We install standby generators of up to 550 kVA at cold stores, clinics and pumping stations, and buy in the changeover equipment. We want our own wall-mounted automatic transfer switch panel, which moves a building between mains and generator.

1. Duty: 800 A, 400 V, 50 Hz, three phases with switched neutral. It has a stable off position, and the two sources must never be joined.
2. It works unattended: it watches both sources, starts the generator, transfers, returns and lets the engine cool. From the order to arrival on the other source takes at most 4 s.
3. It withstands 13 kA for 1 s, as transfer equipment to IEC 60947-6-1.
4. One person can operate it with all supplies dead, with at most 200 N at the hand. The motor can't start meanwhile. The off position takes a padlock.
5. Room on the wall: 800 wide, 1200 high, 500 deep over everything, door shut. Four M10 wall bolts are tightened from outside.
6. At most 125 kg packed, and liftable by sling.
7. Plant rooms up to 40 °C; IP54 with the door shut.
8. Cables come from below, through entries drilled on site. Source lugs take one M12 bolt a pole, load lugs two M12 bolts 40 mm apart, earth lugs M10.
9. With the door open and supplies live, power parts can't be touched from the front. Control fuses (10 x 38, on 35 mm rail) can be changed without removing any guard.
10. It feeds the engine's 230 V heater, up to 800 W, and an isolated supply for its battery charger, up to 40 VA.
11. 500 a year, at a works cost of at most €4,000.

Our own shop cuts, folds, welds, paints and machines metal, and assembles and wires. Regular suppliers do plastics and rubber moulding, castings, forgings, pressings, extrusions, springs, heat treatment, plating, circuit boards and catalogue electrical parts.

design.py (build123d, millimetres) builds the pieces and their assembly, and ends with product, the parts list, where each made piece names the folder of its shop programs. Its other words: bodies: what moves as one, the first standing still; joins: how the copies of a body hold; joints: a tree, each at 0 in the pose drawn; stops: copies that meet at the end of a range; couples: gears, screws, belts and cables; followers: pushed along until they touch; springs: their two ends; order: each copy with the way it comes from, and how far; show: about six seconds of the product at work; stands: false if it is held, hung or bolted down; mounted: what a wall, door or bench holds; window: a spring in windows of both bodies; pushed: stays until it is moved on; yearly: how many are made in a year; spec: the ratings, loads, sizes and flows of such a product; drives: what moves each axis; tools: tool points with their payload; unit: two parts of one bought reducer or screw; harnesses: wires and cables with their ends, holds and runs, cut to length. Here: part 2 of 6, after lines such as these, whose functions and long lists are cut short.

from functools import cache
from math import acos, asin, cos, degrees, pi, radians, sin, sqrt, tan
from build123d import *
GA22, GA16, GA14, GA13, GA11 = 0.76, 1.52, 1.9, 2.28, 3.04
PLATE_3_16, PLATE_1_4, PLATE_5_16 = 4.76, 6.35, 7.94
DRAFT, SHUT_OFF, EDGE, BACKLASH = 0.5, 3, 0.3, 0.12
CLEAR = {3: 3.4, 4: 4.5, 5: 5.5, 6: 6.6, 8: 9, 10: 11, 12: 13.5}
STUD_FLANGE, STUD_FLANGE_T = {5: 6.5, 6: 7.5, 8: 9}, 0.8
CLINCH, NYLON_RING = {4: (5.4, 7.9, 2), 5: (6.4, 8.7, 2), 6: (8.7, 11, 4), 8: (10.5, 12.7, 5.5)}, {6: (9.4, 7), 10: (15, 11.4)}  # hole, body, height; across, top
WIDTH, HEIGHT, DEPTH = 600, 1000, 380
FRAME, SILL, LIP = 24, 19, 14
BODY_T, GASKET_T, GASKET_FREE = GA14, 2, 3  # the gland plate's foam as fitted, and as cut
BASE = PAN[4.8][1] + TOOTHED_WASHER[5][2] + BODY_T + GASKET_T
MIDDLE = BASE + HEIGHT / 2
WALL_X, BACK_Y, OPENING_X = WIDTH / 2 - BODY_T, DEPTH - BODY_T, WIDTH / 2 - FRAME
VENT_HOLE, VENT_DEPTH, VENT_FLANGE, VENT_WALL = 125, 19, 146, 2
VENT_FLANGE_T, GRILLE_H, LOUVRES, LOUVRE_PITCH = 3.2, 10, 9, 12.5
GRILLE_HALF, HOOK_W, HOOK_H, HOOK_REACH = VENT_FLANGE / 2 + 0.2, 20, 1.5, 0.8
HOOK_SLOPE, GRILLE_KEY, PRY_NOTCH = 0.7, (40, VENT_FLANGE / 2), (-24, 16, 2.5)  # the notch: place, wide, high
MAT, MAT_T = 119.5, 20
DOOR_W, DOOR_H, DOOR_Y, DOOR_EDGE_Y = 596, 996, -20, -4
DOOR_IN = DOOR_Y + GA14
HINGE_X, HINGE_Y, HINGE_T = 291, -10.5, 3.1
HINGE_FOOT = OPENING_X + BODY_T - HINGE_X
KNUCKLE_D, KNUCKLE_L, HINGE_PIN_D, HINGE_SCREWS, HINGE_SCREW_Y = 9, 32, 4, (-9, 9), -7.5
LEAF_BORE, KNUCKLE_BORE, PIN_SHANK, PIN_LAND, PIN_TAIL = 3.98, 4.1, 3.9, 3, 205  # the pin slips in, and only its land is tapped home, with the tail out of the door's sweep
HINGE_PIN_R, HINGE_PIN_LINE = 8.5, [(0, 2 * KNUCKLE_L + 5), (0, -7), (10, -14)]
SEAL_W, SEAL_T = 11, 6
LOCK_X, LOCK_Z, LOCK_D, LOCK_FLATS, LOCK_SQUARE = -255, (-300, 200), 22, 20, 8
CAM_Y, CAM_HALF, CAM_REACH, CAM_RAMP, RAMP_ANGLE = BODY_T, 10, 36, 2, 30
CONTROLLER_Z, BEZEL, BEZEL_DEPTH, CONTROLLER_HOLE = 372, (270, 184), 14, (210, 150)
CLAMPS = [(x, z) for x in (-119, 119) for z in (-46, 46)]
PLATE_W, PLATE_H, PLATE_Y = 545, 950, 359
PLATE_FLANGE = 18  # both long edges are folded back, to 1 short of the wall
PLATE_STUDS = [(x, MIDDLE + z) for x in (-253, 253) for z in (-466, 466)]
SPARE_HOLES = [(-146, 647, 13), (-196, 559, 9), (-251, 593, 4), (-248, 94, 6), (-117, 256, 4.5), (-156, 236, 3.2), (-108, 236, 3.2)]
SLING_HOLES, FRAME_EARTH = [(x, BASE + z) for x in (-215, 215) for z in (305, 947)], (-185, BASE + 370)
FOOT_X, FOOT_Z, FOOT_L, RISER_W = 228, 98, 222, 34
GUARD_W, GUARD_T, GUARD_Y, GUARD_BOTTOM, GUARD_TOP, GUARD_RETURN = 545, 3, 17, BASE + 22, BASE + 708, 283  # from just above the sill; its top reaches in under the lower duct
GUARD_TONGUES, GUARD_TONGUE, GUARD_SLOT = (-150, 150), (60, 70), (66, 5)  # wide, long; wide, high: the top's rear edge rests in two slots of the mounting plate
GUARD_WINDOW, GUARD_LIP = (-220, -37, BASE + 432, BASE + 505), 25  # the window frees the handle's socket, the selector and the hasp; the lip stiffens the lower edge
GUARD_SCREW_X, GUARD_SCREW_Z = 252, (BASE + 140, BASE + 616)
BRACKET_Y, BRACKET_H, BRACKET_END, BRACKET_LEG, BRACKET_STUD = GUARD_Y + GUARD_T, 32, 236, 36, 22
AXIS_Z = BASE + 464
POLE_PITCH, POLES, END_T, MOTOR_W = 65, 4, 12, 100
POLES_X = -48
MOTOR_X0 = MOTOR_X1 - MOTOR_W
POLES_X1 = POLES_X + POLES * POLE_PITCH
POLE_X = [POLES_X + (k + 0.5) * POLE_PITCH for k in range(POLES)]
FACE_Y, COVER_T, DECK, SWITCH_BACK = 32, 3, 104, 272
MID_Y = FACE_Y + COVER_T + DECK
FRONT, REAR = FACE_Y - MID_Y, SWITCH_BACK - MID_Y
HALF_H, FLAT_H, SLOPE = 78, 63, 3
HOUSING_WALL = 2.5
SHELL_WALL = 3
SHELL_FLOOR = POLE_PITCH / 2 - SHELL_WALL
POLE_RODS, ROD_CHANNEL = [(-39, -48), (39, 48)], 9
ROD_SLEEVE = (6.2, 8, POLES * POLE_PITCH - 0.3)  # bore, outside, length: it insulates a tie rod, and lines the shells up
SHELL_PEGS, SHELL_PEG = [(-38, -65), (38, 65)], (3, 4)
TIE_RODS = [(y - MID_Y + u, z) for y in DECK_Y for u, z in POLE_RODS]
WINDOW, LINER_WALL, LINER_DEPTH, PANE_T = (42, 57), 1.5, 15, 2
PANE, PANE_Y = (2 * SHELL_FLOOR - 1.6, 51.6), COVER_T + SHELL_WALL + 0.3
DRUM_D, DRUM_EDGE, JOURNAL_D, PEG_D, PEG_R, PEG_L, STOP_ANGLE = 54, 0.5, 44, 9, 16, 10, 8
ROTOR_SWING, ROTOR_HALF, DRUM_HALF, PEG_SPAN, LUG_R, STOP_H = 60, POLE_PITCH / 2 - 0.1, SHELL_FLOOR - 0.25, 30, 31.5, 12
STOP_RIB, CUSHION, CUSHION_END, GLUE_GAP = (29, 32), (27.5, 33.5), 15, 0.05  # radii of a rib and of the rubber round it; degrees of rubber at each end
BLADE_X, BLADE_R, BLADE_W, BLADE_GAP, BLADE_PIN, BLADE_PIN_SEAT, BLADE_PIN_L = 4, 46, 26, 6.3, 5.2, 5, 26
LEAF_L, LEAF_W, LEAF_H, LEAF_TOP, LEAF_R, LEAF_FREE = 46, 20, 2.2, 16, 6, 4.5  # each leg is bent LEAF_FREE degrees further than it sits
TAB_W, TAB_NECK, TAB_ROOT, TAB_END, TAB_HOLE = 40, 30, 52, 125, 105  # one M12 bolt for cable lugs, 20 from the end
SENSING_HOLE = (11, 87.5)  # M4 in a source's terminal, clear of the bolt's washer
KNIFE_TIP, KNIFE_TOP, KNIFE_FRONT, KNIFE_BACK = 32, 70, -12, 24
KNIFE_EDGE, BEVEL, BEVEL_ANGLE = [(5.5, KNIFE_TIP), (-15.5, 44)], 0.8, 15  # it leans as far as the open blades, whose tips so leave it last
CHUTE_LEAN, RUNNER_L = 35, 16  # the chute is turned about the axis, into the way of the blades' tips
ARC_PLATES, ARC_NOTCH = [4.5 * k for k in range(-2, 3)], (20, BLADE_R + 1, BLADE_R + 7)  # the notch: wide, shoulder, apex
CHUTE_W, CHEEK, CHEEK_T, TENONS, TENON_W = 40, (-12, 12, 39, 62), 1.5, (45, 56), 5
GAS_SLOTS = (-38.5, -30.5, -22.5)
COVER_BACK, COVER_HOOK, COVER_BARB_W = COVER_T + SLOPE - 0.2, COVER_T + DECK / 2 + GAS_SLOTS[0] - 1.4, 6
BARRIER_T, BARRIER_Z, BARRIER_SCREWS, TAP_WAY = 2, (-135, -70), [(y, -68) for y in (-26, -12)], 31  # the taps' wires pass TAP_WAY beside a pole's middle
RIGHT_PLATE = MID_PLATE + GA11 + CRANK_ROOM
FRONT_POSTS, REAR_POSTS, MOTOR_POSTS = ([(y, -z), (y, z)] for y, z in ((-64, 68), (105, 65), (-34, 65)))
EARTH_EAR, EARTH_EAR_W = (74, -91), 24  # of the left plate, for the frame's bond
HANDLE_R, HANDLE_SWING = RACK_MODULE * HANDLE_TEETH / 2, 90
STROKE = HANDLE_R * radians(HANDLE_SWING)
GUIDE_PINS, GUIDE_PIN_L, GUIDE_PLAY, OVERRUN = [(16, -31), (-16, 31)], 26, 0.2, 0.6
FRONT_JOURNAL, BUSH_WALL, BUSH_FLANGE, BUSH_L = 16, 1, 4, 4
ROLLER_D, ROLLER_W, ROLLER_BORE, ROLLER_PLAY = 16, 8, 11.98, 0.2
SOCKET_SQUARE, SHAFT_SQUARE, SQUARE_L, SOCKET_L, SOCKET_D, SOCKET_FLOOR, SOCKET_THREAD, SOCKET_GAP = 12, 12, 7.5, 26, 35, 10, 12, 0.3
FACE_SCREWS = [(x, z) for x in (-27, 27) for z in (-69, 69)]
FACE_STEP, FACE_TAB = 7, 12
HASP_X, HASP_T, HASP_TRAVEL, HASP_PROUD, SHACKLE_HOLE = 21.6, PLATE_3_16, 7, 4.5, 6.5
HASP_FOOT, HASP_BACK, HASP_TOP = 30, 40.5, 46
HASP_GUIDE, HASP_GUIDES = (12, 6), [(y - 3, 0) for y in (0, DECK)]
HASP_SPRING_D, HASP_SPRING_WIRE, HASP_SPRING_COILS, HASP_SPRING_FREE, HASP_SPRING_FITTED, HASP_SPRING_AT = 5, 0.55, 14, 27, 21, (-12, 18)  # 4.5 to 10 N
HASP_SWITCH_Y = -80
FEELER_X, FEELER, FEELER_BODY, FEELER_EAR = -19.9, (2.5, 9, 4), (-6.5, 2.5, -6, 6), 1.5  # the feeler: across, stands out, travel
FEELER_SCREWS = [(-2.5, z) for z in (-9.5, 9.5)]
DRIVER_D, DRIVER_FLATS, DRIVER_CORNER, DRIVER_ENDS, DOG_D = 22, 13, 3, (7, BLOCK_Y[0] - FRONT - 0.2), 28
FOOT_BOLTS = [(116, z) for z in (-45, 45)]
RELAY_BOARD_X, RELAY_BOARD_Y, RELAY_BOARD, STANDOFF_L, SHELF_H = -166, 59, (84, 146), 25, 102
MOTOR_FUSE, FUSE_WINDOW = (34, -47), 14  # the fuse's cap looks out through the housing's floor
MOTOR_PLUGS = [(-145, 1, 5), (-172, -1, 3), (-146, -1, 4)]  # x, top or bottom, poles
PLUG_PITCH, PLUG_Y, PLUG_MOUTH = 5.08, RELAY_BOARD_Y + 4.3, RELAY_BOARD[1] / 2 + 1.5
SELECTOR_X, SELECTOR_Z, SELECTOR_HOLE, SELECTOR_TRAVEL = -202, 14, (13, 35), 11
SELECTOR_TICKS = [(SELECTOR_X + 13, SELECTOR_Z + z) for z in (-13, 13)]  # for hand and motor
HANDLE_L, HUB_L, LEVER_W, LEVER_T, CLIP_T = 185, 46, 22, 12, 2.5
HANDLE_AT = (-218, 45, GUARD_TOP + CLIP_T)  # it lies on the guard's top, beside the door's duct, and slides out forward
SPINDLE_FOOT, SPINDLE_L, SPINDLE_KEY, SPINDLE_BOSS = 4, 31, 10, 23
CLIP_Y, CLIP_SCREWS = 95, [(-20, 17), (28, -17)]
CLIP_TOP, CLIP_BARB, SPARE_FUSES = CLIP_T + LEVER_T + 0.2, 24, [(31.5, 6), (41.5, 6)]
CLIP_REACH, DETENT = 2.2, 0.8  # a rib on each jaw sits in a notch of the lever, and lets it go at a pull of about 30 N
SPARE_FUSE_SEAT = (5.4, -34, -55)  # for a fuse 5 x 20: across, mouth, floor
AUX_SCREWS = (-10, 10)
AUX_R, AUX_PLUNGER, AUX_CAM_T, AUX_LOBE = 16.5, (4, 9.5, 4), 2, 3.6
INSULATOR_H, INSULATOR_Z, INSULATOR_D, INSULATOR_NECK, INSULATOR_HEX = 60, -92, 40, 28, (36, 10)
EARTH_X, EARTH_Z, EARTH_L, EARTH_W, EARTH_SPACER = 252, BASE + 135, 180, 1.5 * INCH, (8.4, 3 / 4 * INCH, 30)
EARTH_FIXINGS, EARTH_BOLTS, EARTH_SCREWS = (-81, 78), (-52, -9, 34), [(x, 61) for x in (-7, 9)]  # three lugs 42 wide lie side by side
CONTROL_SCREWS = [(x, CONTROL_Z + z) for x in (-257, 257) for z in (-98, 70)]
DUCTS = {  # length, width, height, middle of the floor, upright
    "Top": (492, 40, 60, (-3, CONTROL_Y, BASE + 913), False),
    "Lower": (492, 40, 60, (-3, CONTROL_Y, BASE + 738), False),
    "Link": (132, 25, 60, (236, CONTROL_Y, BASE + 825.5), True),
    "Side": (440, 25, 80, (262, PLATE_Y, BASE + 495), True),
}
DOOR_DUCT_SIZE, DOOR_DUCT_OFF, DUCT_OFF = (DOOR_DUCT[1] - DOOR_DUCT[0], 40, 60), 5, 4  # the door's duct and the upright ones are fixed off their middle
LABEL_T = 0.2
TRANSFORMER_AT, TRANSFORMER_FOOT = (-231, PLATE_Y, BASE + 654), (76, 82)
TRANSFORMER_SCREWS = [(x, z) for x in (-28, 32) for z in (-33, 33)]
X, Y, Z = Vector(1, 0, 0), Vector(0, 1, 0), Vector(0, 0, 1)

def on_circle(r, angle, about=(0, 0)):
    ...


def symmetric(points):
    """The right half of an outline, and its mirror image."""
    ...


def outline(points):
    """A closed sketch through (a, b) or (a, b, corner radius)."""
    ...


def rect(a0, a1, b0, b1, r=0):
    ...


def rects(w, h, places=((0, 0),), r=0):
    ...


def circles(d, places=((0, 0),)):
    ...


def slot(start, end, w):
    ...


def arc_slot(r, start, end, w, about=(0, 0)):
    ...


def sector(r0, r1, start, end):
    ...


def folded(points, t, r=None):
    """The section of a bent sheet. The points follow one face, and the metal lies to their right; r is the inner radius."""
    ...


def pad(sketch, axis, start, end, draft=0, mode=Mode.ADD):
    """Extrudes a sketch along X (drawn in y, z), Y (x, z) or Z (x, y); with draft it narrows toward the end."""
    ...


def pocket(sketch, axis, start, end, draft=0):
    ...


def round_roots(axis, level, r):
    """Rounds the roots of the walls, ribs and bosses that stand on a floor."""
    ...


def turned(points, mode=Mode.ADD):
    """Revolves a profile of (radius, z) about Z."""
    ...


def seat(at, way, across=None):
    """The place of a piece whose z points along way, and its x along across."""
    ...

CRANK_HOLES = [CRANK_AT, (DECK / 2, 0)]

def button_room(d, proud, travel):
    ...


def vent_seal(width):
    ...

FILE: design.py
def louvre_gaps(outside):
    """The wedges between the louvres, which open outward or inward."""
    half, edges = LOUVRES * LOUVRE_PITCH / 2, [(k - LOUVRES / 2) * LOUVRE_PITCH for k in range(LOUVRES)]
    wedge = [(1, GRILLE_H), (9, VENT_FLANGE_T), (10, VENT_FLANGE_T), (10.5, GRILLE_H)] if outside else [(-2.5, VENT_FLANGE_T), (-2, GRILLE_H), (6, VENT_FLANGE_T)]
    with BuildPart(mode=Mode.PRIVATE) as gaps:
        pad(Sketch() + [Pos(y, 0) * outline(wedge) for y in edges[not outside:]], X, -half, half)
        pad(rects(2 * half - 2 * outside, VENT_FLANGE), Z, *(GRILLE_H, VENT_FLANGE_T)[::1 if outside else -1], 2, Mode.INTERSECT)
    return gaps.part


def hook_windows():
    return rects(3.1, HOOK_W + 2, [(side * (GRILLE_HALF - 1.1), 0) for side in (-1, 1)])


def pry_notches():
    with BuildPart(mode=Mode.PRIVATE) as notches:
        pad(rects(3 * VENT_WALL, PRY_NOTCH[1], [(side * (GRILLE_HALF + 1), PRY_NOTCH[0]) for side in (-1, 1)]), Z, 0, PRY_NOTCH[2], SHUT_OFF)
    return notches.part


@cache
def make_vent_grille():
    """The rim round its louvres lies on the mat, a rib shuts the tongues' windows off, and two hooks hold it on the frame's flange.
    Their sloping backs let go when it is lifted at a notch, and a key lets it on only with the louvres downward."""
    outside, field = 2 * (GRILLE_HALF + VENT_WALL), LOUVRES * LOUVRE_PITCH
    with BuildPart() as part:
        pad(rects(outside, outside, r=5), Z, 0, GRILLE_H, 1)
        fillet(part.edges().group_by(Axis.Z)[-1], 1.5)
        pocket(rects(2 * GRILLE_HALF, 2 * GRILLE_HALF, r=3), Z, 0, GRILLE_H - VENT_WALL, 1)
        pad(vent_seal(1.3), Z, GRILLE_H - VENT_WALL, VENT_FLANGE_T + 0.1, DRAFT)
        round_roots(Z, GRILLE_H - VENT_WALL, 0.5)
        pad(rects(field + 3, field, r=1), Z, GRILLE_H - VENT_WALL, VENT_FLANGE_T, 1)
        pocket(outline([(-field / 2, GRILLE_H - VENT_WALL), (6 - field / 2, VENT_FLANGE_T), (-field / 2, VENT_FLANGE_T)]), X, -field / 2 - 2, field / 2 + 2)
        add([louvre_gaps(True), louvre_gaps(False)], mode=Mode.SUBTRACT)
        pad(rects(2, 3.8, [GRILLE_KEY]), Z, GRILLE_H - VENT_WALL, 0, 1)
        pocket(hook_windows(), Z, GRILLE_H, HOOK_H, SHUT_OFF)
        for s in (-1, 1):
            wall, tip = s * (GRILLE_HALF + 0.1), s * (GRILLE_HALF - HOOK_REACH)
            pad(outline([(wall, 0), (tip, HOOK_H - HOOK_SLOPE), (tip, HOOK_H - HOOK_SLOPE + 0.1), (s * VENT_FLANGE / 2, HOOK_H), (wall, HOOK_H)]), Y, -HOOK_W / 2, HOOK_W / 2)
        add(pry_notches(), mode=Mode.SUBTRACT)
    return part.part


@cache
def make_filter_mat():
    with BuildPart() as part:
        pad(rects(MAT, MAT, r=2), Z, 0, MAT_T)
    return part.part


def make_door():
    w, h, bend = DOOR_W / 2, DOOR_H / 2, 2 * GA14
    with BuildPart() as part:
        pad(folded(symmetric([(w, DOOR_EDGE_Y), (w, DOOR_Y)]), GA14), Z, bend - h, h - bend)
        pad(folded([(DOOR_EDGE_Y, -h), (DOOR_Y, -h), (DOOR_Y, h), (DOOR_EDGE_Y, h)], GA14), X, bend - w, w - bend)
        for z in LOCK_Z:
            pocket(circles(LOCK_D + 0.5, [(LOCK_X, z)]) & rects(LOCK_FLATS + 0.2, LOCK_FLATS + 0.2, [(LOCK_X, z)]), Y, DOOR_Y, DOOR_IN)
        pocket(rects(*CONTROLLER_HOLE, [(0, CONTROLLER_Z)], 3), Y, DOOR_Y, DOOR_IN)
        pocket(circles(CLEAR[4], [(x, CONTROLLER_Z + z) for x, z in CLAMPS]), Y, DOOR_Y, DOOR_IN)
    return part.part


def make_door_seal():
    w, h = WIDTH - 2 * FRAME + BODY_T, HEIGHT - 2 * SILL + BODY_T
    with BuildPart() as part:
        pad(rects(w + SEAL_W, h + SEAL_W, r=12) - rects(w - SEAL_W, h - SEAL_W, r=3), Z, 0, SEAL_T)
    return part.part


@cache
def make_hinge_leaf():
    """Screwed to the outside of the lip; the door's edge swings behind its neck, and stops on it."""
    with BuildPart() as part:
        pad(circles(KNUCKLE_D) + outline([(0, -HINGE_T), (0, 0), (HINGE_FOOT + HINGE_T, 0), (HINGE_FOOT + HINGE_T, 7.5), (HINGE_FOOT, 7.5), (HINGE_FOOT, -HINGE_T)]), Z, -KNUCKLE_L / 2, KNUCKLE_L / 2)
        fillet(part.edges().filter_by(Axis.Z).filter_by_position(Axis.X, HINGE_FOOT + 1, -1).filter_by_position(Axis.Y, -3, 1), 2.1)
        Hole(LEAF_BORE / 2)
        pocket(circles(3, [(HINGE_SCREW_Y - HINGE_Y, z) for z in HINGE_SCREWS]), X, HINGE_FOOT, HINGE_FOOT + 5)
    return part.part


@cache
def make_hinge_knuckle():
    """Welded into the door's corner, where it braces the edge that meets the stop."""
    skin, edge, r = DOOR_IN - HINGE_Y, DOOR_W / 2 - GA14 - HINGE_X, KNUCKLE_D / 2
    with BuildPart() as part:
        pad(circles(KNUCKLE_D) + outline([(-4, 0), (-4, skin), (edge, skin, GA14 + EDGE), (edge, r, 1.5), (0, r)]), Z, -KNUCKLE_L / 2, KNUCKLE_L / 2)
        fillet(part.edges().filter_by(Axis.Z).filter_by_position(Axis.Y, -r, -1), 5)
        Hole(KNUCKLE_BORE / 2)
    return part.part


@cache
def make_hinge_pin():
    with BuildPart() as part:
        with BuildLine(Plane.XZ):
            FilletPolyline(HINGE_PIN_LINE, radius=HINGE_PIN_R)
        with BuildSketch(Plane.XY.offset(HINGE_PIN_LINE[0][1])):
            Circle(HINGE_PIN_D / 2)
        sweep()
        chamfer([edge for face in part.faces().filter_by(GeomType.PLANE) for edge in face.edges()], 0.5)
        turned([(HINGE_PIN_D / 2 + 0.05, PIN_LAND - 0.5), (PIN_SHANK / 2, PIN_LAND + 0.5), (PIN_SHANK / 2, HINGE_PIN_LINE[0][1]), (HINGE_PIN_D, HINGE_PIN_LINE[0][1])], Mode.SUBTRACT)
    return part.part


@cache
def make_lock_housing():
    """Quarter-turn lock; z points into the cabinet from the door's face."""
    with BuildPart() as part:
        turned([(0, -5), (12, -5), (14, -2), (14, 0), (0, 0)])
        pad(circles(LOCK_D) & rects(LOCK_FLATS, LOCK_FLATS), Z, 0, 18)
        Hole(6.05)
        pocket(circles(17), Z, -5, 5)
    return part.part


@cache
def make_lock_spindle():
    shoulder = CAM_Y - DOOR_Y
    with BuildPart() as part:
        turned([(0, -4), (2.5, -4), (2.5, 3), (8.4, 3), (8.4, 5), (6, 5), (6, 18.05), (8, 18.05), (8, shoulder), (0, shoulder)])
        pad(rects(13, 3), Z, -3, 3)  # double-bit key 3
        pad(rects(LOCK_SQUARE, LOCK_SQUARE), Z, shoulder, shoulder + GA11 - 0.2)
        pocket(circles(5), Z, shoulder + GA11, shoulder - 9)
    return part.part


@cache
def make_lock_cam():
    """The ramp on its leading edge draws the door onto the seal."""
    half, run = CAM_HALF, CAM_RAMP / tan(radians(RAMP_ANGLE))
    with BuildPart() as part:
        pad(outline([(-half, -half, 8), (CAM_REACH, -half, 6), (CAM_REACH, half, 6), (-half, half, 8)]), Z, 0, GA11)
        pocket(rects(LOCK_SQUARE + 0.3, LOCK_SQUARE + 0.3), Z, 0, GA11)
        pocket(outline([(half - run, 0), (half, 0), (half, CAM_RAMP)]), X, -half, CAM_REACH)
    return part.part


def duct_screws(length):
    return [-length / 2 + 30, length / 2 - 30] + [0] * (length > 400)


def duct_holes(*names):
    """The duct's screws on its plate, as (x, z)."""
    return [(x - DUCT_OFF, z + s) if upright else (x + s, z) for length, _, _, (x, _, z), upright in map(DUCTS.get, names) for s in duct_screws(length)]


def make_mounting_plate():
    down = Pos(0, -MIDDLE)
    through = [(x, AXIS_Z + z) for x in (-FOOT_X, FOOT_X) for z in (-FOOT_Z, FOOT_Z)]
    with BuildPart() as part:
        pad(folded(symmetric([(PLATE_W / 2, PLATE_FLANGE), (PLATE_W / 2, 0)]), GA11), Z, -PLATE_H / 2, PLATE_H / 2)
        pocket(down * circles(10, PLATE_STUDS), Y, 0, GA11)
        pocket(down * circles(CLEAR[8], through), Y, 0, GA11)
        pocket(down * circles(CLEAR[10], [(x, AXIS_Z + INSULATOR_Z) for x in POLE_X]), Y, 0, GA11)
        pocket(down * circles(CLINCH[8][0], [(EARTH_X, EARTH_Z + z) for z in EARTH_FIXINGS] + [FRAME_EARTH]), Y, 0, GA11)
        pocket(down * circles(14, SLING_HOLES), Y, 0, GA11)
        pocket(down * rects(*GUARD_SLOT, [(x, GUARD_TOP - GUARD_T + GUARD_SLOT[1] / 2) for x in GUARD_TONGUES], 1), Y, 0, GA11)
        pocket(down * circles(CLINCH[6][0], CONTROL_SCREWS), Y, 0, GA11)
        pocket(down * circles(CLINCH[5][0], duct_holes("Side")), Y, 0, GA11)
        pocket(down * circles(CLINCH[4][0], [(TRANSFORMER_AT[0] + x, TRANSFORMER_AT[2] + z) for x, z in TRANSFORMER_SCREWS]), Y, 0, GA11)
        for x, z, d in SPARE_HOLES:
            pocket(down * circles(d, [(x, BASE + z)]), Y, 0, GA11)
    return part.part


@cache
def make_riser():
    """A channel that lifts the switch clear of the load bars."""
    depth, web = PLATE_Y - SWITCH_BACK, RISER_W - 13
    with BuildPart() as part:
        pad(folded([(web - RISER_W, depth), (web, depth), (web, 0), (web - RISER_W, 0)], GA11), Z, -FOOT_L / 2, FOOT_L / 2)
        pocket(circles(CLEAR[8], [(0, -FOOT_Z), (0, FOOT_Z)]), Y, 0, depth)
    return part.part


def make_guard():
    top, down = GUARD_TOP - GUARD_BOTTOM, Pos(0, -GUARD_BOTTOM)
    _, duct_w, duct_h, (duct_x, duct_y, _), _ = DUCTS["Side"]
    half, length = GUARD_TONGUE[0] / 2, GUARD_TONGUE[1]
    tongue = outline(symmetric([(half + 10, -10), (half + 10, 0), (half, 0, 6), (half, length, 4)]))
    with BuildPart() as part:
        pad(folded([(GUARD_LIP, 0), (0, 0), (0, top), (GUARD_RETURN, top)], GUARD_T, 2 * GUARD_T), X, -GUARD_W / 2, GUARD_W / 2)
        for x in GUARD_TONGUES:
            pad(Pos(x, GUARD_RETURN) * tongue, Z, top - GUARD_T, top)
        pocket(down * rect(*GUARD_WINDOW, r=4), Y, 0, GUARD_T)
        pocket(circles(CLEAR[5], [(HANDLE_AT[0] - left, CLIP_Y + back - GUARD_Y) for back, left in CLIP_SCREWS]), Z, top - GUARD_T, top)
        pocket(rect(duct_x - duct_w / 2 - 4, WIDTH, duct_y - duct_h - GUARD_Y - 4, DEPTH, 4), Z, top - GUARD_T, top)
        pocket(down * circles(7.5, [(x, z) for x in (-GUARD_SCREW_X, GUARD_SCREW_X) for z in GUARD_SCREW_Z]), Y, 0, GUARD_T)
    return part.part


@cache
def make_guard_bracket():
    """Its origin is the corner at the wall."""
    with BuildPart() as part:
        pad(folded([(0, BRACKET_LEG), (0, 0), (BRACKET_END - WALL_X, 0)], GA11), Z, -BRACKET_H / 2, BRACKET_H / 2)
        fillet(part.edges().filter_by(Axis.Y).group_by(Axis.X)[0], 3)
        pocket(circles(CLINCH[6][0], [(GUARD_SCREW_X - WALL_X, 0)]), Y, 0, GA11)
        pocket(circles(STUD_FLANGE[6] + 0.5, [(BRACKET_STUD, 0)]), X, 0, -GA11)
    return part.part


def make_warning_sign():
    with BuildPart() as part:
        pad(outline([(-45, 0, 1), (45, 0, 1), (*on_circle(90, 60, (-45, 0)), 1)]), Z, 0, LABEL_T)
    return part.part


# ---------------------------------------------------------------- poles


def shell_section(inset=0):
    u, z = DECK / 2 - inset, HALF_H - inset
    return outline(symmetric([(u - SLOPE, -z), (u, -FLAT_H), (u, FLAT_H), (u - SLOPE, z)]))


def shell_openings():
    """The window, which the front deck covers in the rear one, and at each end the way out for the terminal's neck, the gas slots and a catch for the cover."""
    with BuildPart(mode=Mode.PRIVATE) as openings:
        pad(rects(10, WINDOW[1] + 2.6, [(-DECK / 2, 0)]), X, 0, WINDOW[0] / 2 + 0.2, SHUT_OFF)
        for turn in (Rot(0, 0, 0), Rot(0, 0, 180)):
            pad(turn * rect(-PLATE_5_16 / 2 - 0.85, PLATE_5_16 / 2 + 0.85, HALF_H - SHELL_WALL - 2, HALF_H + 3), X, 0, TAB_NECK / 2 + 0.2, SHUT_OFF)
            pad(turn * rects(3.3, 6, [(u, HALF_H - 1.5) for u in GAS_SLOTS]), X, 0, 12, SHUT_OFF)
            pad(turn * rects(3.3, 2.4, [(-GAS_SLOTS[0], HALF_H)]), X, 0, 4, SHUT_OFF)
    return openings.part


def stop_sector(radii, short=0):
    """What the rotor's lugs don't sweep, less so many degrees at each end."""
    return sector(*radii, ROTOR_SWING + STOP_ANGLE + short, 180 - STOP_ANGLE - short)


@cache
def half_shell():
    """Half a pole case, parted at x = 0. Below the axis it is the same as above, half a turn on."""
    side, tab, cheek = POLE_PITCH / 2, PLATE_5_16 / 2 + 0.05, CHUTE_W / 2 + CHEEK_T
    (u0, u1, z0, z1), (rod_u, rod_z) = CHEEK, POLE_RODS[1]
    with BuildPart(mode=Mode.PRIVATE) as part:
        pad(shell_section(), X, 0, side, DRAFT)
        pocket(shell_section(SHELL_WALL), X, 0, SHELL_FLOOR, DRAFT)
        for turn in (Rot(0, 0, 0), Rot(0, 0, 180)):
            # a channel on the wall shuts the tie rod off from the contacts
            pad(turn * (slot((rod_u, rod_z), (DECK / 2, rod_z), ROD_CHANNEL + 5) & shell_section(1)), X, SHELL_FLOOR, 0, DRAFT)
            # seat of the terminal
            pad(turn * rect(-tab - 2.5, tab + 2.5, TAB_ROOT - 2.8, HALF_H - 1), X, SHELL_FLOOR, 10, DRAFT)
            pocket(turn * rect(-tab - 0.1, tab + 0.1, TAB_ROOT - 0.15, HALF_H - SHELL_WALL), X, 10, TAB_W / 2 + 0.2, DRAFT)
            pocket(turn * rect(1 - tab, tab - 1, TAB_ROOT + 1, HALF_H - SHELL_WALL - 1), X, TAB_W / 2, SHELL_FLOOR, DRAFT)
            # seat of the arc chute
            lean = turn * Rot(0, 0, CHUTE_LEAN)
            pad(lean * outline(symmetric([(u1, z0 - 2.2), (u1 + 2.2, z0), (u1 + 2.2, z1), (u1, z1 + 2.2)])), X, SHELL_FLOOR, cheek - 2, DRAFT)
            pocket(lean * rect(u0 - 0.2, u1 + 0.2, z0 - 0.2, z1 + 0.2, 1), X, cheek - 2, cheek + 0.2)
            pocket(lean * rect(u0 + 1, u1 - 1, z0 + 1, z1 - 1), X, cheek, SHELL_FLOOR, DRAFT)
        round_roots(X, SHELL_FLOOR, 0.5)
        for turn, peg in zip((Rot(0, 0, 0), Rot(0, 0, 180)), SHELL_PEGS):
            pocket(turn * slot((rod_u, rod_z), ((DECK - ROD_CHANNEL) / 2 - SHELL_WALL - 0.1, rod_z), ROD_CHANNEL), X, 0, SHELL_FLOOR, DRAFT)
            # a curved rib carries the rotor's cushion, and a boss the peg; both have a bevelled foot
            for foot, top in ((turn * stop_sector(STOP_RIB, CUSHION_END), SHELL_FLOOR - STOP_H), (circles(SHELL_PEG[0] + 3, [peg]), 0)):
                pad(foot, X, SHELL_FLOOR - 0.5, SHELL_FLOOR, -45)
                pad(foot, X, SHELL_FLOOR - 0.5, top, DRAFT)
        pocket(circles(ROD_SLEEVE[1] + 0.25, POLE_RODS), X, SHELL_FLOOR - 1, side, DRAFT)
        pocket(circles(JOURNAL_D + 0.3), X, SHELL_FLOOR, side)
        add(shell_openings(), mode=Mode.SUBTRACT)
    return part.part


@cache
def make_right_shell():
    with BuildPart() as part:
        add(half_shell())
        pocket(circles(SHELL_PEG[0] + 0.15, SHELL_PEGS), X, 0, 3 * SHELL_PEG[1], DRAFT)
    return part.part


@cache
def make_left_shell():
    with BuildPart() as part:
        add(half_shell())
        mirror(about=Plane.YZ, mode=Mode.REPLACE)
        pad(circles(SHELL_PEG[0], SHELL_PEGS), X, 0, SHELL_PEG[1], DRAFT)
        chamfer(part.edges().group_by(Axis.X)[-1], 0.5)
    return part.part


@cache
def make_rotor_cushion():
    """A sleeve of FKM, 90 Shore A, which hardly rebounds; x = 0 lies on the shell's floor. Four of them stop each rotor within 4 degrees,
    by 0.3 J each, so that the pegs pass no blow on and the crank is on its buffer before it can catch up."""
    with BuildPart() as part:
        pad(stop_sector(CUSHION), X, 0, STOP_H, DRAFT)
        pocket(stop_sector((STOP_RIB[0] - GLUE_GAP, STOP_RIB[1] + GLUE_GAP), CUSHION_END - 0.1), X, 0, STOP_H, DRAFT)
        chamfer(part.faces().sort_by(Axis.X)[0].inner_wires()[0].edges(), 0.5)
    return part.part


def barb_windows():
    with BuildPart(mode=Mode.PRIVATE) as part:
        pad(rects(COVER_BARB_W + 2.4, 4.2, [(0, s * HALF_H) for s in (-1, 1)]), Y, 0, COVER_HOOK, SHUT_OFF)
        pad(rects(POLE_PITCH, 2 * HALF_H + 0.6), Y, 0, COVER_HOOK, DRAFT, Mode.INTERSECT)
    return part.part


def cover_hollow():
    return outline([(COVER_BACK, 1 - HALF_H), (COVER_T, -FLAT_H), (COVER_T, FLAT_H), (COVER_BACK, HALF_H - 1)])


@cache
def make_pole_cover():
    """Clips over the front of a pole; y = 0 is its face."""
    half, back, tip = POLE_PITCH / 2 - 0.4, COVER_BACK, COVER_HOOK + 2.5
    with BuildPart() as part:
        pad(rects(2 * half, 2 * HALF_H), Y, back, 0, 1)
        pocket(cover_hollow(), X, -POLE_PITCH, POLE_PITCH)
        pocket(rects(WINDOW[0] + 5.3, WINDOW[1] + 7), Y, COVER_T, COVER_T - LINER_WALL, 1)
        pocket(rects(WINDOW[0] + 0.3, WINDOW[1] + 0.3), Y, COVER_T, 0, 1)
        for s in (-1, 1):
            pocket(outline([(0, s * FLAT_H), (2 * SLOPE, s * (2 * HALF_H - FLAT_H)), (0, s * (2 * HALF_H - FLAT_H))]), X, -POLE_PITCH, POLE_PITCH)
            pad(rect(-7, 7, s * (HALF_H - 0.3), s * (HALF_H + 1.6)), Y, back, SLOPE + 0.5, 1)
            pad(rect(-7, 7, s * HALF_H, s * (HALF_H + 1.6)), Y, back, tip, DRAFT)
            barb = [(COVER_HOOK, 0.5), (COVER_HOOK, -0.6), (COVER_HOOK + 0.5, -0.6), (tip, 0.5)]
            pad(outline([(y, s * (HALF_H + z)) for y, z in barb]), X, -COVER_BARB_W / 2, COVER_BARB_W / 2)
        add(barb_windows(), mode=Mode.SUBTRACT)
    return part.part


def liner_opening():
    return rects(WINDOW[0] - 3 * LINER_WALL, WINDOW[1] - 3 * LINER_WALL, r=0.8)


def pane_slot():
    return rects(PANE_T + 0.3, PANE[1] + 0.3, [(PANE_Y + PANE_T / 2, 0)])


@cache
def make_window_liner():
    """Frames the window. The pane is pushed through its sides, and both its ends lie behind the shells' front wall, which takes the arc's pressure."""
    floor = LINER_DEPTH - LINER_WALL
    with BuildPart() as part:
        pad(rects(*WINDOW, r=0.6), Y, COVER_T, 0, 1)
        pad(rects(WINDOW[0] + 5, WINDOW[1] + 5, r=1), Y, COVER_T, COVER_T - LINER_WALL, 1)
        pad(rects(WINDOW[0] - 1, WINDOW[1] - 1, r=2), Y, COVER_T, LINER_DEPTH, 1)
        pocket(liner_opening(), Y, 0, floor, 1)
        pocket(pane_slot(), X, -WINDOW[0], WINDOW[0])
        pocket(rect(-17.5, 17.5, -17, 13) + rect(BLADE_X - 9.5, BLADE_X + 9.5, 0, 25.5), Y, floor, LINER_DEPTH, 1)
    return part.part


@cache
def make_window_pane():
    with BuildPart() as part:
        pad(rects(*PANE, r=1), Z, 0, PANE_T)
    return part.part


def make_source_barrier():
    """Its top edge lies in the groove between the decks, and its tab is screwed to the end cover, at x = 0."""
    (bottom, top), start, tab, below = BARRIER_Z, POLES_X - POLES_X1 - END_T + 1, BARRIER_SCREWS[0][0] - 7, -HALF_H - 1
    with BuildPart() as part:
        pad(folded([(0, tab), (0, -BARRIER_T / 2), (start, -BARRIER_T / 2)], BARRIER_T, 2 * BARRIER_T), Z, bottom, below)
        pad(rect(start, -END_T - 3, below, top), Y, -BARRIER_T / 2, BARRIER_T / 2)
        pad(rect(tab, BARRIER_SCREWS[1][0] + 5, below - 4, BARRIER_SCREWS[0][1] + 6, 2), X, 0, BARRIER_T)
        pocket(rects(10, 44, [(x + TAP_WAY - POLES_X1 - END_T, top) for x in POLE_X], 4), Y, -BARRIER_T, BARRIER_T)
        pocket(circles(CLEAR[3], BARRIER_SCREWS), X, 0, BARRIER_T)
    return part.part


def pegs(width, start=90, play=0):
    """Two curved pegs, or the slots in which they have so many degrees of play."""
    return Sketch() + [arc_slot(PEG_R, turn - PEG_SPAN / 2, turn + PEG_SPAN / 2 + play, width) for turn in (start, start + 180)]


@cache
def make_rotor():
    """Drawn closed, with the blades' slots along z. Its pegs go into the neighbour on its left."""
    half, drum, room = ROTOR_HALF, DRUM_HALF, BLADE_GAP / 2 + PLATE_3_16 + LEAF_H
    core = rects(32, 16, r=6)
    lug = outline([on_circle(DRUM_D / 2 - 2, -STOP_ANGLE), on_circle(LUG_R, -STOP_ANGLE), (LUG_R, 0), on_circle(LUG_R, STOP_ANGLE), on_circle(DRUM_D / 2 - 2, STOP_ANGLE)])
    slots = Sketch() + [rect(BLADE_X + s * 3, BLADE_X + s * room, -BLADE_W / 2 - 0.15, BLADE_W / 2 + 0.15) for s in (-1, 1)]
    with BuildPart() as part:
        pad(circles(DRUM_D) + lug + Rot(0, 0, 180) * lug, X, -drum, drum)
        chamfer(part.faces().filter_by(Axis.X).edges(), DRUM_EDGE)  # clears the roots of the stops
        for s in (-1, 1):
            pad(circles(JOURNAL_D), X, s * drum, s * half, DRAFT)
        pad(pegs(PEG_D), X, -half, -half - PEG_L, DRAFT)
        chamfer(part.edges().group_by(Axis.X)[0], 0.6)
        pocket(pegs(PEG_D + 0.2), X, half, half - PEG_L - 0.5, DRAFT)
        pocket(core, X, half, BLADE_X + BLADE_PIN_L / 2, 1)
        pocket(core, X, -half, BLADE_X - BLADE_PIN_L / 2 - 5, 1)
        for s in (-1, 1):  # the web between the slots keeps the open blades 6 apart
            pocket(slots, Z, 0, s * DRUM_D, -DRAFT)
            pocket(rects(4.5, 3.5, [(7 * k, -s * 21.5) for k in range(-2, 3)]), Z, s * DRUM_D / 2, s * 6, DRAFT)
            pocket(rects(8, 2.2, [(BLADE_X, -s * 16.4)]), Z, s * DRUM_D / 2, s * 16, DRAFT)
        floor, r = BLADE_X - BLADE_PIN_L / 2 - 1, BLADE_PIN_SEAT / 2
        revolve(outline([(floor - 0.6 * r, 0), (floor, r), (half, r), (half, 0)]), Axis.X, mode=Mode.SUBTRACT)
    return part.part


@cache
def make_blade():
    with BuildPart() as part:
        pad(circles(2 * BLADE_R) & rects(BLADE_W, 3 * BLADE_R), Z, 0, PLATE_3_16)
        fillet([e for e in part.edges().filter_by(Axis.Z) if abs(e.center().X) > 1], 3)
        Hole(BLADE_PIN / 2 + 0.1)
    return part.part


@cache
def make_blade_spring():
    """A leaf drawn as fitted: each of its ends presses the blade with 60 N."""
    with BuildPart() as part:
        pad(folded(symmetric([(LEAF_L / 2, 0), (LEAF_TOP / 2, LEAF_H - GA22)]), GA22, LEAF_R), X, -LEAF_W / 2, LEAF_W / 2)
        Hole(BLADE_PIN / 2 + 0.1)
    return part.part


@cache
def make_terminal():
    w, neck, inner = TAB_W / 2, TAB_NECK / 2, HALF_H - SHELL_WALL - 0.25
    with BuildPart() as part:
        pad(outline(symmetric([(w, TAB_ROOT, 1), (w, inner, 1), (neck, inner), (neck, HALF_H + 4, 3), (w, HALF_H + 11, 3), (w, TAB_END, 2)])), Y, -PLATE_5_16 / 2, PLATE_5_16 / 2)
        pocket(circles(CLEAR[12], [(0, TAB_HOLE)]), Y, -PLATE_5_16, PLATE_5_16)
        pocket(rect(BLADE_X - PLATE_1_4 / 2 - 0.05, BLADE_X + PLATE_1_4 / 2 + 0.05, 0, KNIFE_TOP), Y, -PLATE_5_16, PLATE_5_16)
    return part.part


@cache
def make_source_terminal():
    with BuildPart() as part:
        add(make_terminal())
        pocket(circles(4, [SENSING_HOLE]), Y, -PLATE_5_16, PLATE_5_16)
    return part.part


@cache
def make_fixed_contact():
    """Its bevelled edge parts the blades. Their tips leave it at its outer end, in the mouth of the chute, and from there a runner leads the arc up beside the nearest plate."""
    half, (tip, heel), run = PLATE_1_4 / 2, KNIFE_EDGE, BEVEL / tan(radians(BEVEL_ANGLE))
    horn = on_circle(RUNNER_L, 90 + CHUTE_LEAN, heel)
    with BuildPart() as part:
        pad(outline([(*tip, 2), (KNIFE_BACK, KNIFE_TIP, 6), (KNIFE_BACK, KNIFE_TOP - 12, 6), (8, KNIFE_TOP, 6), (KNIFE_FRONT, KNIFE_TOP, 6), (*horn, 3), (*heel, 3)]), X, -half, half)
        for s in (-1, 1):
            bevel = outline([(s * (half - BEVEL), 0), (s * half, run), (s * half, -run), (s * (half - 2 * BEVEL), -run)])
            extrude(Plane((0, *tip), X, Vector(0, *heel) - Vector(0, *tip)) * bevel, KNIFE_TOP, both=True, mode=Mode.SUBTRACT)
    return part.part


@cache
def make_arc_plate():
    """The blades' tips pass through its notch, and come to rest under the farthest plate, which is their runner."""
    half, bottom, top, (w, shoulder, point) = CHUTE_W / 2, CHEEK[2] + 1, CHEEK[3] - 1, ARC_NOTCH
    notch = [(BLADE_X - w / 2, bottom), (BLADE_X - w / 2, shoulder, 2), (BLADE_X, point, 2), (BLADE_X + w / 2, shoulder, 2), (BLADE_X + w / 2, bottom)]
    with BuildPart() as part:
        pad(outline([(-half, bottom), *notch, (half, bottom), (half, top), (-half, top)]), Y, -GA16 / 2, GA16 / 2)
        pad(rects(CHEEK_T, TENON_W, [(s * (half + CHEEK_T / 2), z) for s in (-1, 1) for z in TENONS]), Y, -GA16 / 2, GA16 / 2)
    return part.part


@cache
def make_chute_cheek():
    with BuildPart() as part:
        pad(rect(*CHEEK, r=1), X, -CHEEK_T / 2, CHEEK_T / 2)
        pocket(rects(GA16, TENON_W - 0.2, [(u, z) for u in ARC_PLATES for z in TENONS]), X, -CHEEK_T, CHEEK_T)
    return part.part


# ---------------------------------------------------------------- housings of the switch


def switch_section(inset=0):
    front, rear, z = FRONT + inset, REAR - inset, HALF_H - inset
    return outline([(front + SLOPE, -z), (rear, -z), (rear, z), (front + SLOPE, z), (front, FLAT_H), (front, -FLAT_H)])


def end_tray(out, fixings, bosses=None, boss_top=0):
    """An end cover from x = 0 outward, with sunk seats for its fixings, and bosses for the foot and for what is screwed on outside."""
    floor = out * (END_T - HOUSING_WALL)
    pad(switch_section(), X, 0, out * END_T, 1)
    pocket(switch_section(HOUSING_WALL), X, 0, floor, 1)
    for rib in (rect(FRONT + 1, REAR - 1, -29, -27), rect(FRONT + 1, REAR - 1, 27, 29), rect(-1, 1, -28, 28)):
        pad(rib, X, floor, out * 1, DRAFT)
    pad(circles(22, fixings), X, floor, 0, 1)
    pad(circles(13, FOOT_BOLTS), X, floor, 0, 1)
    if bosses is not None:
        pad(bosses, X, floor, boss_top, 1)
    round_roots(X, floor, 0.5)
    pocket(circles(17.5, fixings), X, out * END_T, out * SHELL_WALL, 1)
    pocket(circles(CLEAR[6], fixings + FOOT_BOLTS), X, 0, out * END_T, DRAFT)


def make_pole_end_cover():
    screws = [(y + dy, 0) for y, _ in CRANK_HOLES for dy in AUX_SCREWS] + BARRIER_SCREWS
    with BuildPart() as part:
        end_tray(1, TIE_RODS, circles(7, screws), END_T - 7)
        pocket(circles(2.4, screws), X, END_T, END_T - 7, DRAFT)
        pocket(circles(AUX_PLUNGER[0] + 1, [(y, AUX_R) for y, _ in CRANK_HOLES]), X, END_T - HOUSING_WALL, END_T, 1)
    return part.part

def make_motor_end_cover():
    """Six lugs enter the motor's housing and centre it."""
    inset = HOUSING_WALL + 2.6
    lugs = rects(2, 6, [(y, s * (HALF_H - inset)) for y in (-62, 60) for s in (-1, 1)]) + rects(6, 2, [(FRONT + inset, -45), (REAR - inset, 12)])
    with BuildPart() as part:
        end_tray(-1, MOTOR_POSTS + REAR_POSTS)
        pad(lugs, X, HOUSING_WALL - END_T, 4, DRAFT)
    return part.part


def make_motor_housing():
    """A sleeve, cored from both ends. Its floor has a hole for the fuse's cap."""
    middle = MOTOR_X0 + MOTOR_W / 2
    with BuildPart() as part:
        pad(switch_section(), X, -MOTOR_W / 2, MOTOR_W / 2)
        for end in (-MOTOR_W / 2, MOTOR_W / 2):
            pocket(switch_section(HOUSING_WALL - 0.4), X, end, 0, DRAFT)
        for x, side, poles in MOTOR_PLUGS:
            pocket(rects(poles * PLUG_PITCH + 1.5, 13 if side > 0 else 16.5, [(x - middle, PLUG_Y - MID_Y)]), Z, side * HALF_H, side * (HALF_H - 4))
        pocket(circles(FUSE_WINDOW, [(RELAY_BOARD_X - MOTOR_FUSE[0] - middle, RELAY_BOARD_Y + FUSE_WINDOW / 2 - MID_Y)]), Z, -HALF_H, 4 - HALF_H)
        pocket(rects(8, 8, [(s * MOTOR_W / 4, FRONT + SLOPE) for s in (-1, 1)]), Z, HALF_H, HALF_H - 1.2)
        pocket(rects(*SELECTOR_HOLE, [(SELECTOR_X - middle, SELECTOR_Z)]), Y, FRONT, FRONT + 4)
        pocket(Pos(-middle, 0) * rects(9, 0.8, SELECTOR_TICKS), Y, FRONT, FRONT + EDGE)
        chamfer([e for f in part.faces().filter_by(Axis.X) if abs(f.center().X) > MOTOR_W / 2 - 0.1 for e in f.outer_wire().edges()], 0.5)
    return part.part


def mechanism_section(wall=0):
    """Thicker where the cover's screws go in."""
    front, step = FRONT + COVER_T + wall, FRONT + FACE_STEP + 2.15 * wall
    upper = [(REAR - wall, HALF_H - wall), (step, HALF_H - wall), (step, FLAT_H - wall), (front, FLAT_H - wall - 0.1)]
    return outline(upper + [(y, -z) for y, z in reversed(upper)])


def mechanism_envelope():
    with BuildPart(mode=Mode.PRIVATE) as part:
        pad(mechanism_section(), X, -POLE_PITCH / 2, POLE_PITCH / 2)
        pad(rect(2 * FRONT, REAR, -HALF_H, HALF_H), X, -POLE_PITCH / 2, POLE_PITCH / 2, DRAFT, Mode.INTERSECT)
    return part.part


def hasp_window():
    with BuildPart(mode=Mode.PRIVATE) as part:
        pad(rect(HASP_X - HASP_T - 1.5, HASP_X + HASP_T + 0.7, HASP_FOOT - 0.7, HASP_TOP + 0.7), Y, FRONT + COVER_T, FRONT + COVER_T + 4, 1)
    return part.part


def earth_ear_notch():
    with BuildPart(mode=Mode.PRIVATE) as part:
        pad(rects(EARTH_EAR_W + 1.5, 8, [(EARTH_EAR[0], -HALF_H)]), X, -POLE_PITCH / 2, GA11 + 0.4 - POLE_PITCH / 2, SHUT_OFF)
    return part.part


def make_mechanism_housing():
    """A cup whose floor lies against the first pole."""
    half, front, step = POLE_PITCH / 2, FRONT + COVER_T, FRONT + FACE_STEP
    floor, notch = half - HOUSING_WALL, DOG_D / 2 + 1
    with BuildPart() as part:
        add(mechanism_envelope())
        pocket(mechanism_section(2), X, -half, floor, 1)
        pad(circles(13, TIE_RODS), X, floor, RIGHT_PLATE + GA11, 1)
        pad(rects(*HASP_GUIDE, HASP_GUIDES, 1), X, floor, HASP_X, DRAFT)
        pad(Pos(HASP_SPRING_AT) * rect(-3, 0, -2.4, 2.4, 0.8), X, floor, HASP_X, DRAFT)
        pad(rects(20, 2, [(0, HASP_SPRING_AT[1]), (DECK, HASP_SPRING_AT[1]), (HASP_SWITCH_Y, HASP_FOOT + 4)], 0.8), X, floor, HASP_X + HASP_T + 0.3, 1)
        round_roots(X, floor, 0.6)
        pocket(circles(CLEAR[6], TIE_RODS), X, RIGHT_PLATE, half, DRAFT)
        pocket(circles(JOURNAL_D + 1, CRANK_HOLES), X, floor, half)
        pocket(outline([(-half, -notch - 1), (notch, -notch, notch - 1), (notch, notch, notch - 1), (-half, notch + 1)]), Y, front, front + 4)
        pocket(circles(1.8, FACE_SCREWS), Y, step, step + 6, DRAFT)
        add(hasp_window(), mode=Mode.SUBTRACT)
        add(earth_ear_notch(), mode=Mode.SUBTRACT)
        pocket(rects(2.2, 2.6, [(0, s * HALF_H) for s in (-1, 1)]), X, half, -half, DRAFT)  # the seam between the decks
    return part.part


def face_hollow():
    return outline([(FACE_STEP, -FLAT_H - 0.4), (COVER_T, -FLAT_H - 0.1), (COVER_T, FLAT_H + 0.1), (FACE_STEP, FLAT_H + 0.4)])


def make_mechanism_cover():
    """The face with the collar round the handle socket; y = 0 is its front."""
    half = POLE_PITCH / 2 - 0.5
    with BuildPart() as part:
        pad(outline(symmetric([(15, -HALF_H - FACE_TAB, 6), (half, -HALF_H), (half, HALF_H)])), Y, FACE_STEP, 0, 1)
        pocket(face_hollow(), X, -POLE_PITCH, POLE_PITCH)
        for s in (-1, 1):
            pocket(outline([(0, s * FLAT_H), (SLOPE, s * HALF_H), (SLOPE, s * 2 * HALF_H), (0, s * 2 * HALF_H)]), X, -POLE_PITCH, POLE_PITCH)
            pocket(rect(-20, 20, s * (FLAT_H + 2), s * (HALF_H - 4)), Y, FACE_STEP, 4.2, 1)
        pocket(rects(8, 9, [(3, -HALF_H - 2)]), Y, 0, SLOPE + 2, 1)
        pad(circles(55), Y, 0, -4, 15)
        pocket(circles(43), Y, -4, 0, 1)
        pocket(circles(49.5) - circles(46.5), Y, COVER_T, -1.5, 1)
        pocket(circles(FRONT_JOURNAL + 2 * BUSH_WALL), Y, 0, COVER_T)
        pocket(rect(HASP_X - 0.4, HASP_X + HASP_T + 0.4, HASP_FOOT - 0.4, HASP_TOP + 0.4), Y, 0, COVER_T, 1)
        pad(Pos(FEELER_X, 0) * circles(5, FEELER_SCREWS), Y, -1.5, FACE_STEP, 1)
        pocket(Pos(FEELER_X, 0) * circles(1.8, FEELER_SCREWS), Y, FACE_STEP, 1, DRAFT)
        pocket(circles(FEELER[0] + 0.5, [(FEELER_X, 0)]), Y, 0, COVER_T, 1)
        for turn in (-HANDLE_SWING, 0, HANDLE_SWING):  # ticks for I, 0 and II
            pocket(Rot(0, 0, turn) * rect(-0.6, 0.6, 21, 28), Y, -4, -3.4)
        pocket(rects(11, 15, [(x * 1.03, z * 1.045) for x, z in FACE_SCREWS], 3), Y, 0, FACE_STEP - 1.7, 1)
        pocket(circles(2.6, FACE_SCREWS), Y, 0, FACE_STEP)
    return part.part


@cache
def make_switch_foot():
    """An angle on the end cover, whose ears reach in above and below the switch. Its origin is the heel."""
    hole, ear, leg = FOOT_X + MOTOR_X0 - END_T, HALF_H + 4, 56
    with BuildPart() as part:
        pad(folded([(0, -29), (0, 0), (20, 0)], GA11), Z, -leg, leg)
        half = [(2 * GA11, leg), (3 * GA11, leg), (3 * GA11, ear, 2), (-10, ear, 3), (-10, FOOT_L / 2, 3), (20, FOOT_L / 2, 3)]
        pad(outline(half + [(p[0], -p[1], *p[2:]) for p in reversed(half)]), Y, -GA11, 0)
        pocket(circles(CLEAR[8] + 1.5, [(hole + 0.5, -FOOT_Z), (hole + 0.5, FOOT_Z)]), Y, -GA11, 0)
        pocket(circles(CLEAR[6], [(y - REAR, z) for y, z in FOOT_BOLTS]), X, 0, GA11)
    return part.part


def make_selector_body():
    """Snap-in slide switch; z points out of the face."""
    w, h = SELECTOR_HOLE
    with BuildPart() as part:
        pad(rects(w + 2, h + 2), Z, 0, 0.8)
        pad(rects(w - 0.1, h - 0.1), Z, 0, -14)
        for s in (-1, 1):
            pad(outline([(s * (h / 2 - 1), -2.4), (s * (h / 2 + 0.6), -2.4), (s * (h / 2 - 1), -9)]), X, -3, 3)
        pocket(rects(10.2, 20 + SELECTOR_TRAVEL), Z, 0.8, -4)
        pocket(rects(11.7, 20 + SELECTOR_TRAVEL), Z, -2.4, -4)
    return part.part


def make_selector_knob():
    with BuildPart() as part:
        pad(outline([(-10, -3.95), (10, -3.95), (10, 7, 1.5), (5, 7, 1.5), (-10, 2.5, 1)]), X, -5, 5)
        pad(rects(11.5, 20), Z, -2.5, -3.95)
    return part.part


def detent(depth):
    """A blunt wedge that reaches so deep into the lever's side."""
    floor = LEVER_W / 2 - depth
    return outline(symmetric([(0.6, floor), (4, floor + 2)]))


def make_handle():
    """The emergency handle: a hub along z that goes over the socket, and a channel lever along x."""
    wall, boss = 3.5, SOCKET_SQUARE + 7.5
    with BuildPart() as part:
        turned([(0, 0), (26.5, 0), (26, LEVER_T), (22, LEVER_T + 2), (21, HUB_L, 0.8), (0, HUB_L)])
        pad(rect(0, HANDLE_L, -LEVER_W / 2, LEVER_W / 2, 6), Z, 0, LEVER_T, 1)
        for s in (-1, 1):  # finger pads
            pad(rects(2.6, 6, [(x, s * 21) for x in (-5.5, 0, 5.5)]), Z, LEVER_T, 26, 2)
        pocket(rect(0, HANDLE_L - wall, wall - LEVER_W / 2, LEVER_W / 2 - wall, 3) - circles(52.2), Z, LEVER_T, wall, 1)
        pocket(circles(37), Z, HUB_L, SPINDLE_FOOT, DRAFT)
        pocket(Pos(CLIP_Y - HANDLE_AT[1], 0) * (detent(DETENT) + Rot(0, 0, 180) * detent(DETENT)), Z, LEVER_T, 0, 1)
        turned([(20.3, 0), (23.7, 0), (23.2, LEVER_T - 1.5, 1), (20.8, LEVER_T - 1.5, 1)], Mode.SUBTRACT)
        pad(rects(boss, boss, r=3), Z, SPINDLE_FOOT, SPINDLE_BOSS, DRAFT)
        for rib in (rects(38, 2.6), rects(2.6, 38)):
            pad(rib, Z, SPINDLE_FOOT, SPINDLE_BOSS - 1, DRAFT)
        add(Pos(0, 0, SPINDLE_FOOT) * make_handle_spindle(), mode=Mode.SUBTRACT)
    return part.part


def make_handle_spindle():
    """The handle is moulded over it and through its cross hole."""
    with BuildPart(mode=Mode.PRIVATE) as part:
        pad(rects(SOCKET_SQUARE, SOCKET_SQUARE, r=1), Z, 0, SPINDLE_L)
        chamfer(part.edges().group_by(Axis.Z)[-1], 0.8)
        pocket(circles(4, [(0, SPINDLE_KEY)]), X, -SOCKET_SQUARE, SOCKET_SQUARE)
    return part.part


def clip_windows():
    with BuildPart(mode=Mode.PRIVATE) as part:
        pad(rects(CLIP_BARB + 4, 4.5, [(0, s * (LEVER_W / 2 - 1.3)) for s in (-1, 1)]), Z, 0, CLIP_TOP, SHUT_OFF)
    return part.part


def make_handle_clip():
    """The handle's lever slides in under its lips from the front. It has seats for two spare fuses; x runs back, y to the left and z up from the guard's top."""
    jaw, top = LEVER_W / 2, CLIP_TOP
    with BuildPart() as part:
        pad(outline([(-57, -23, 2), (38, -23, 2), (38, 23, 2), (-30, 23, 2), (-30, 46, 2), (-57, 46)]), Z, 0, CLIP_T, 1)
        for s in (-1, 1):
            hook = [(jaw, CLIP_T), (jaw, top), (jaw - CLIP_REACH, top), (jaw - CLIP_REACH + 0.1, top + 2), (jaw + 2, top + 2), (jaw + 3, CLIP_T)]
            with BuildPart():
                pad(outline([(s * y, z) for y, z in hook]), X, -CLIP_BARB, CLIP_BARB)
                pad(rects(CLIP_BARB, 2 * LEVER_W), Z, CLIP_T, top + 4, 1, Mode.INTERSECT)
        add(clip_windows(), mode=Mode.SUBTRACT)
        for turn in (0, 180):
            loft([Rot(0, 0, turn) * Pos(0, 0, z) * detent(depth) for z, depth in ((top / 2, -0.6), (top, DETENT))])
        pad(rects(22, 8.6, [(-45.8, y) for y, _ in SPARE_FUSES]), Z, CLIP_T, 10.5, 1)
        pocket(circles(SPARE_FUSE_SEAT[0], SPARE_FUSES), X, *SPARE_FUSE_SEAT[1:], DRAFT)
        pocket(circles(CLEAR[5], CLIP_SCREWS), Z, 0, CLIP_T)
    return part.part


@cache
def make_auxiliary_contact():
    with BuildPart() as part:
        pad(outline(symmetric([(20, 0), (20, 18, 2)])), X, -15, 15)
        pocket(circles(3.2, [(x, 0) for x in AUX_SCREWS]), Z, 0, 3)
        pocket(circles(6.5, [(x, 0) for x in AUX_SCREWS]), Z, 3, 18)
        pocket(circles(4.5, [(-12, 12), (12, 12)]), X, -15, -13.5)
        add(seat((0, AUX_R, 0), -Z) * button_room(*AUX_PLUNGER), mode=Mode.SUBTRACT)
    return part.part


@cache
def make_auxiliary_cam():
    """Plugged into the last rotor, and drawn closed like it; the lobe then lies under the auxiliary contact's plunger."""
    top = AUX_CAM_T + AUX_LOBE
    with BuildPart() as part:
        pad(circles(JOURNAL_D - 1), X, 0, AUX_CAM_T, 1)
        pad((circles(2 * AUX_R + 4) - circles(2 * AUX_R - 4)) & rect(-4, 12, 0, 2 * AUX_R), X, AUX_CAM_T, top, 1)
        pocket(outline([(top, 2.5), (AUX_CAM_T, 11), (AUX_CAM_T, 13), (top, 13)]), Z, 0, 2 * AUX_R)
        pad(pegs(PEG_D + 0.4), X, 0, 2 - PEG_L, DRAFT)
        pocket(pegs(PEG_D - 3), X, 2 - PEG_L, 0.5, DRAFT)
    return part.part


# ---------------------------------------------------------------- snap mechanism


def guide_slots():
    """The milled and hardened tracks of the slide's rollers."""
    reach = STROKE + OVERRUN - GUIDE_PLAY / 2
    return Sketch() + [slot((y, z - reach), (y, z + reach), ROLLER_D + GUIDE_PLAY) for y, z in GUIDE_PINS]
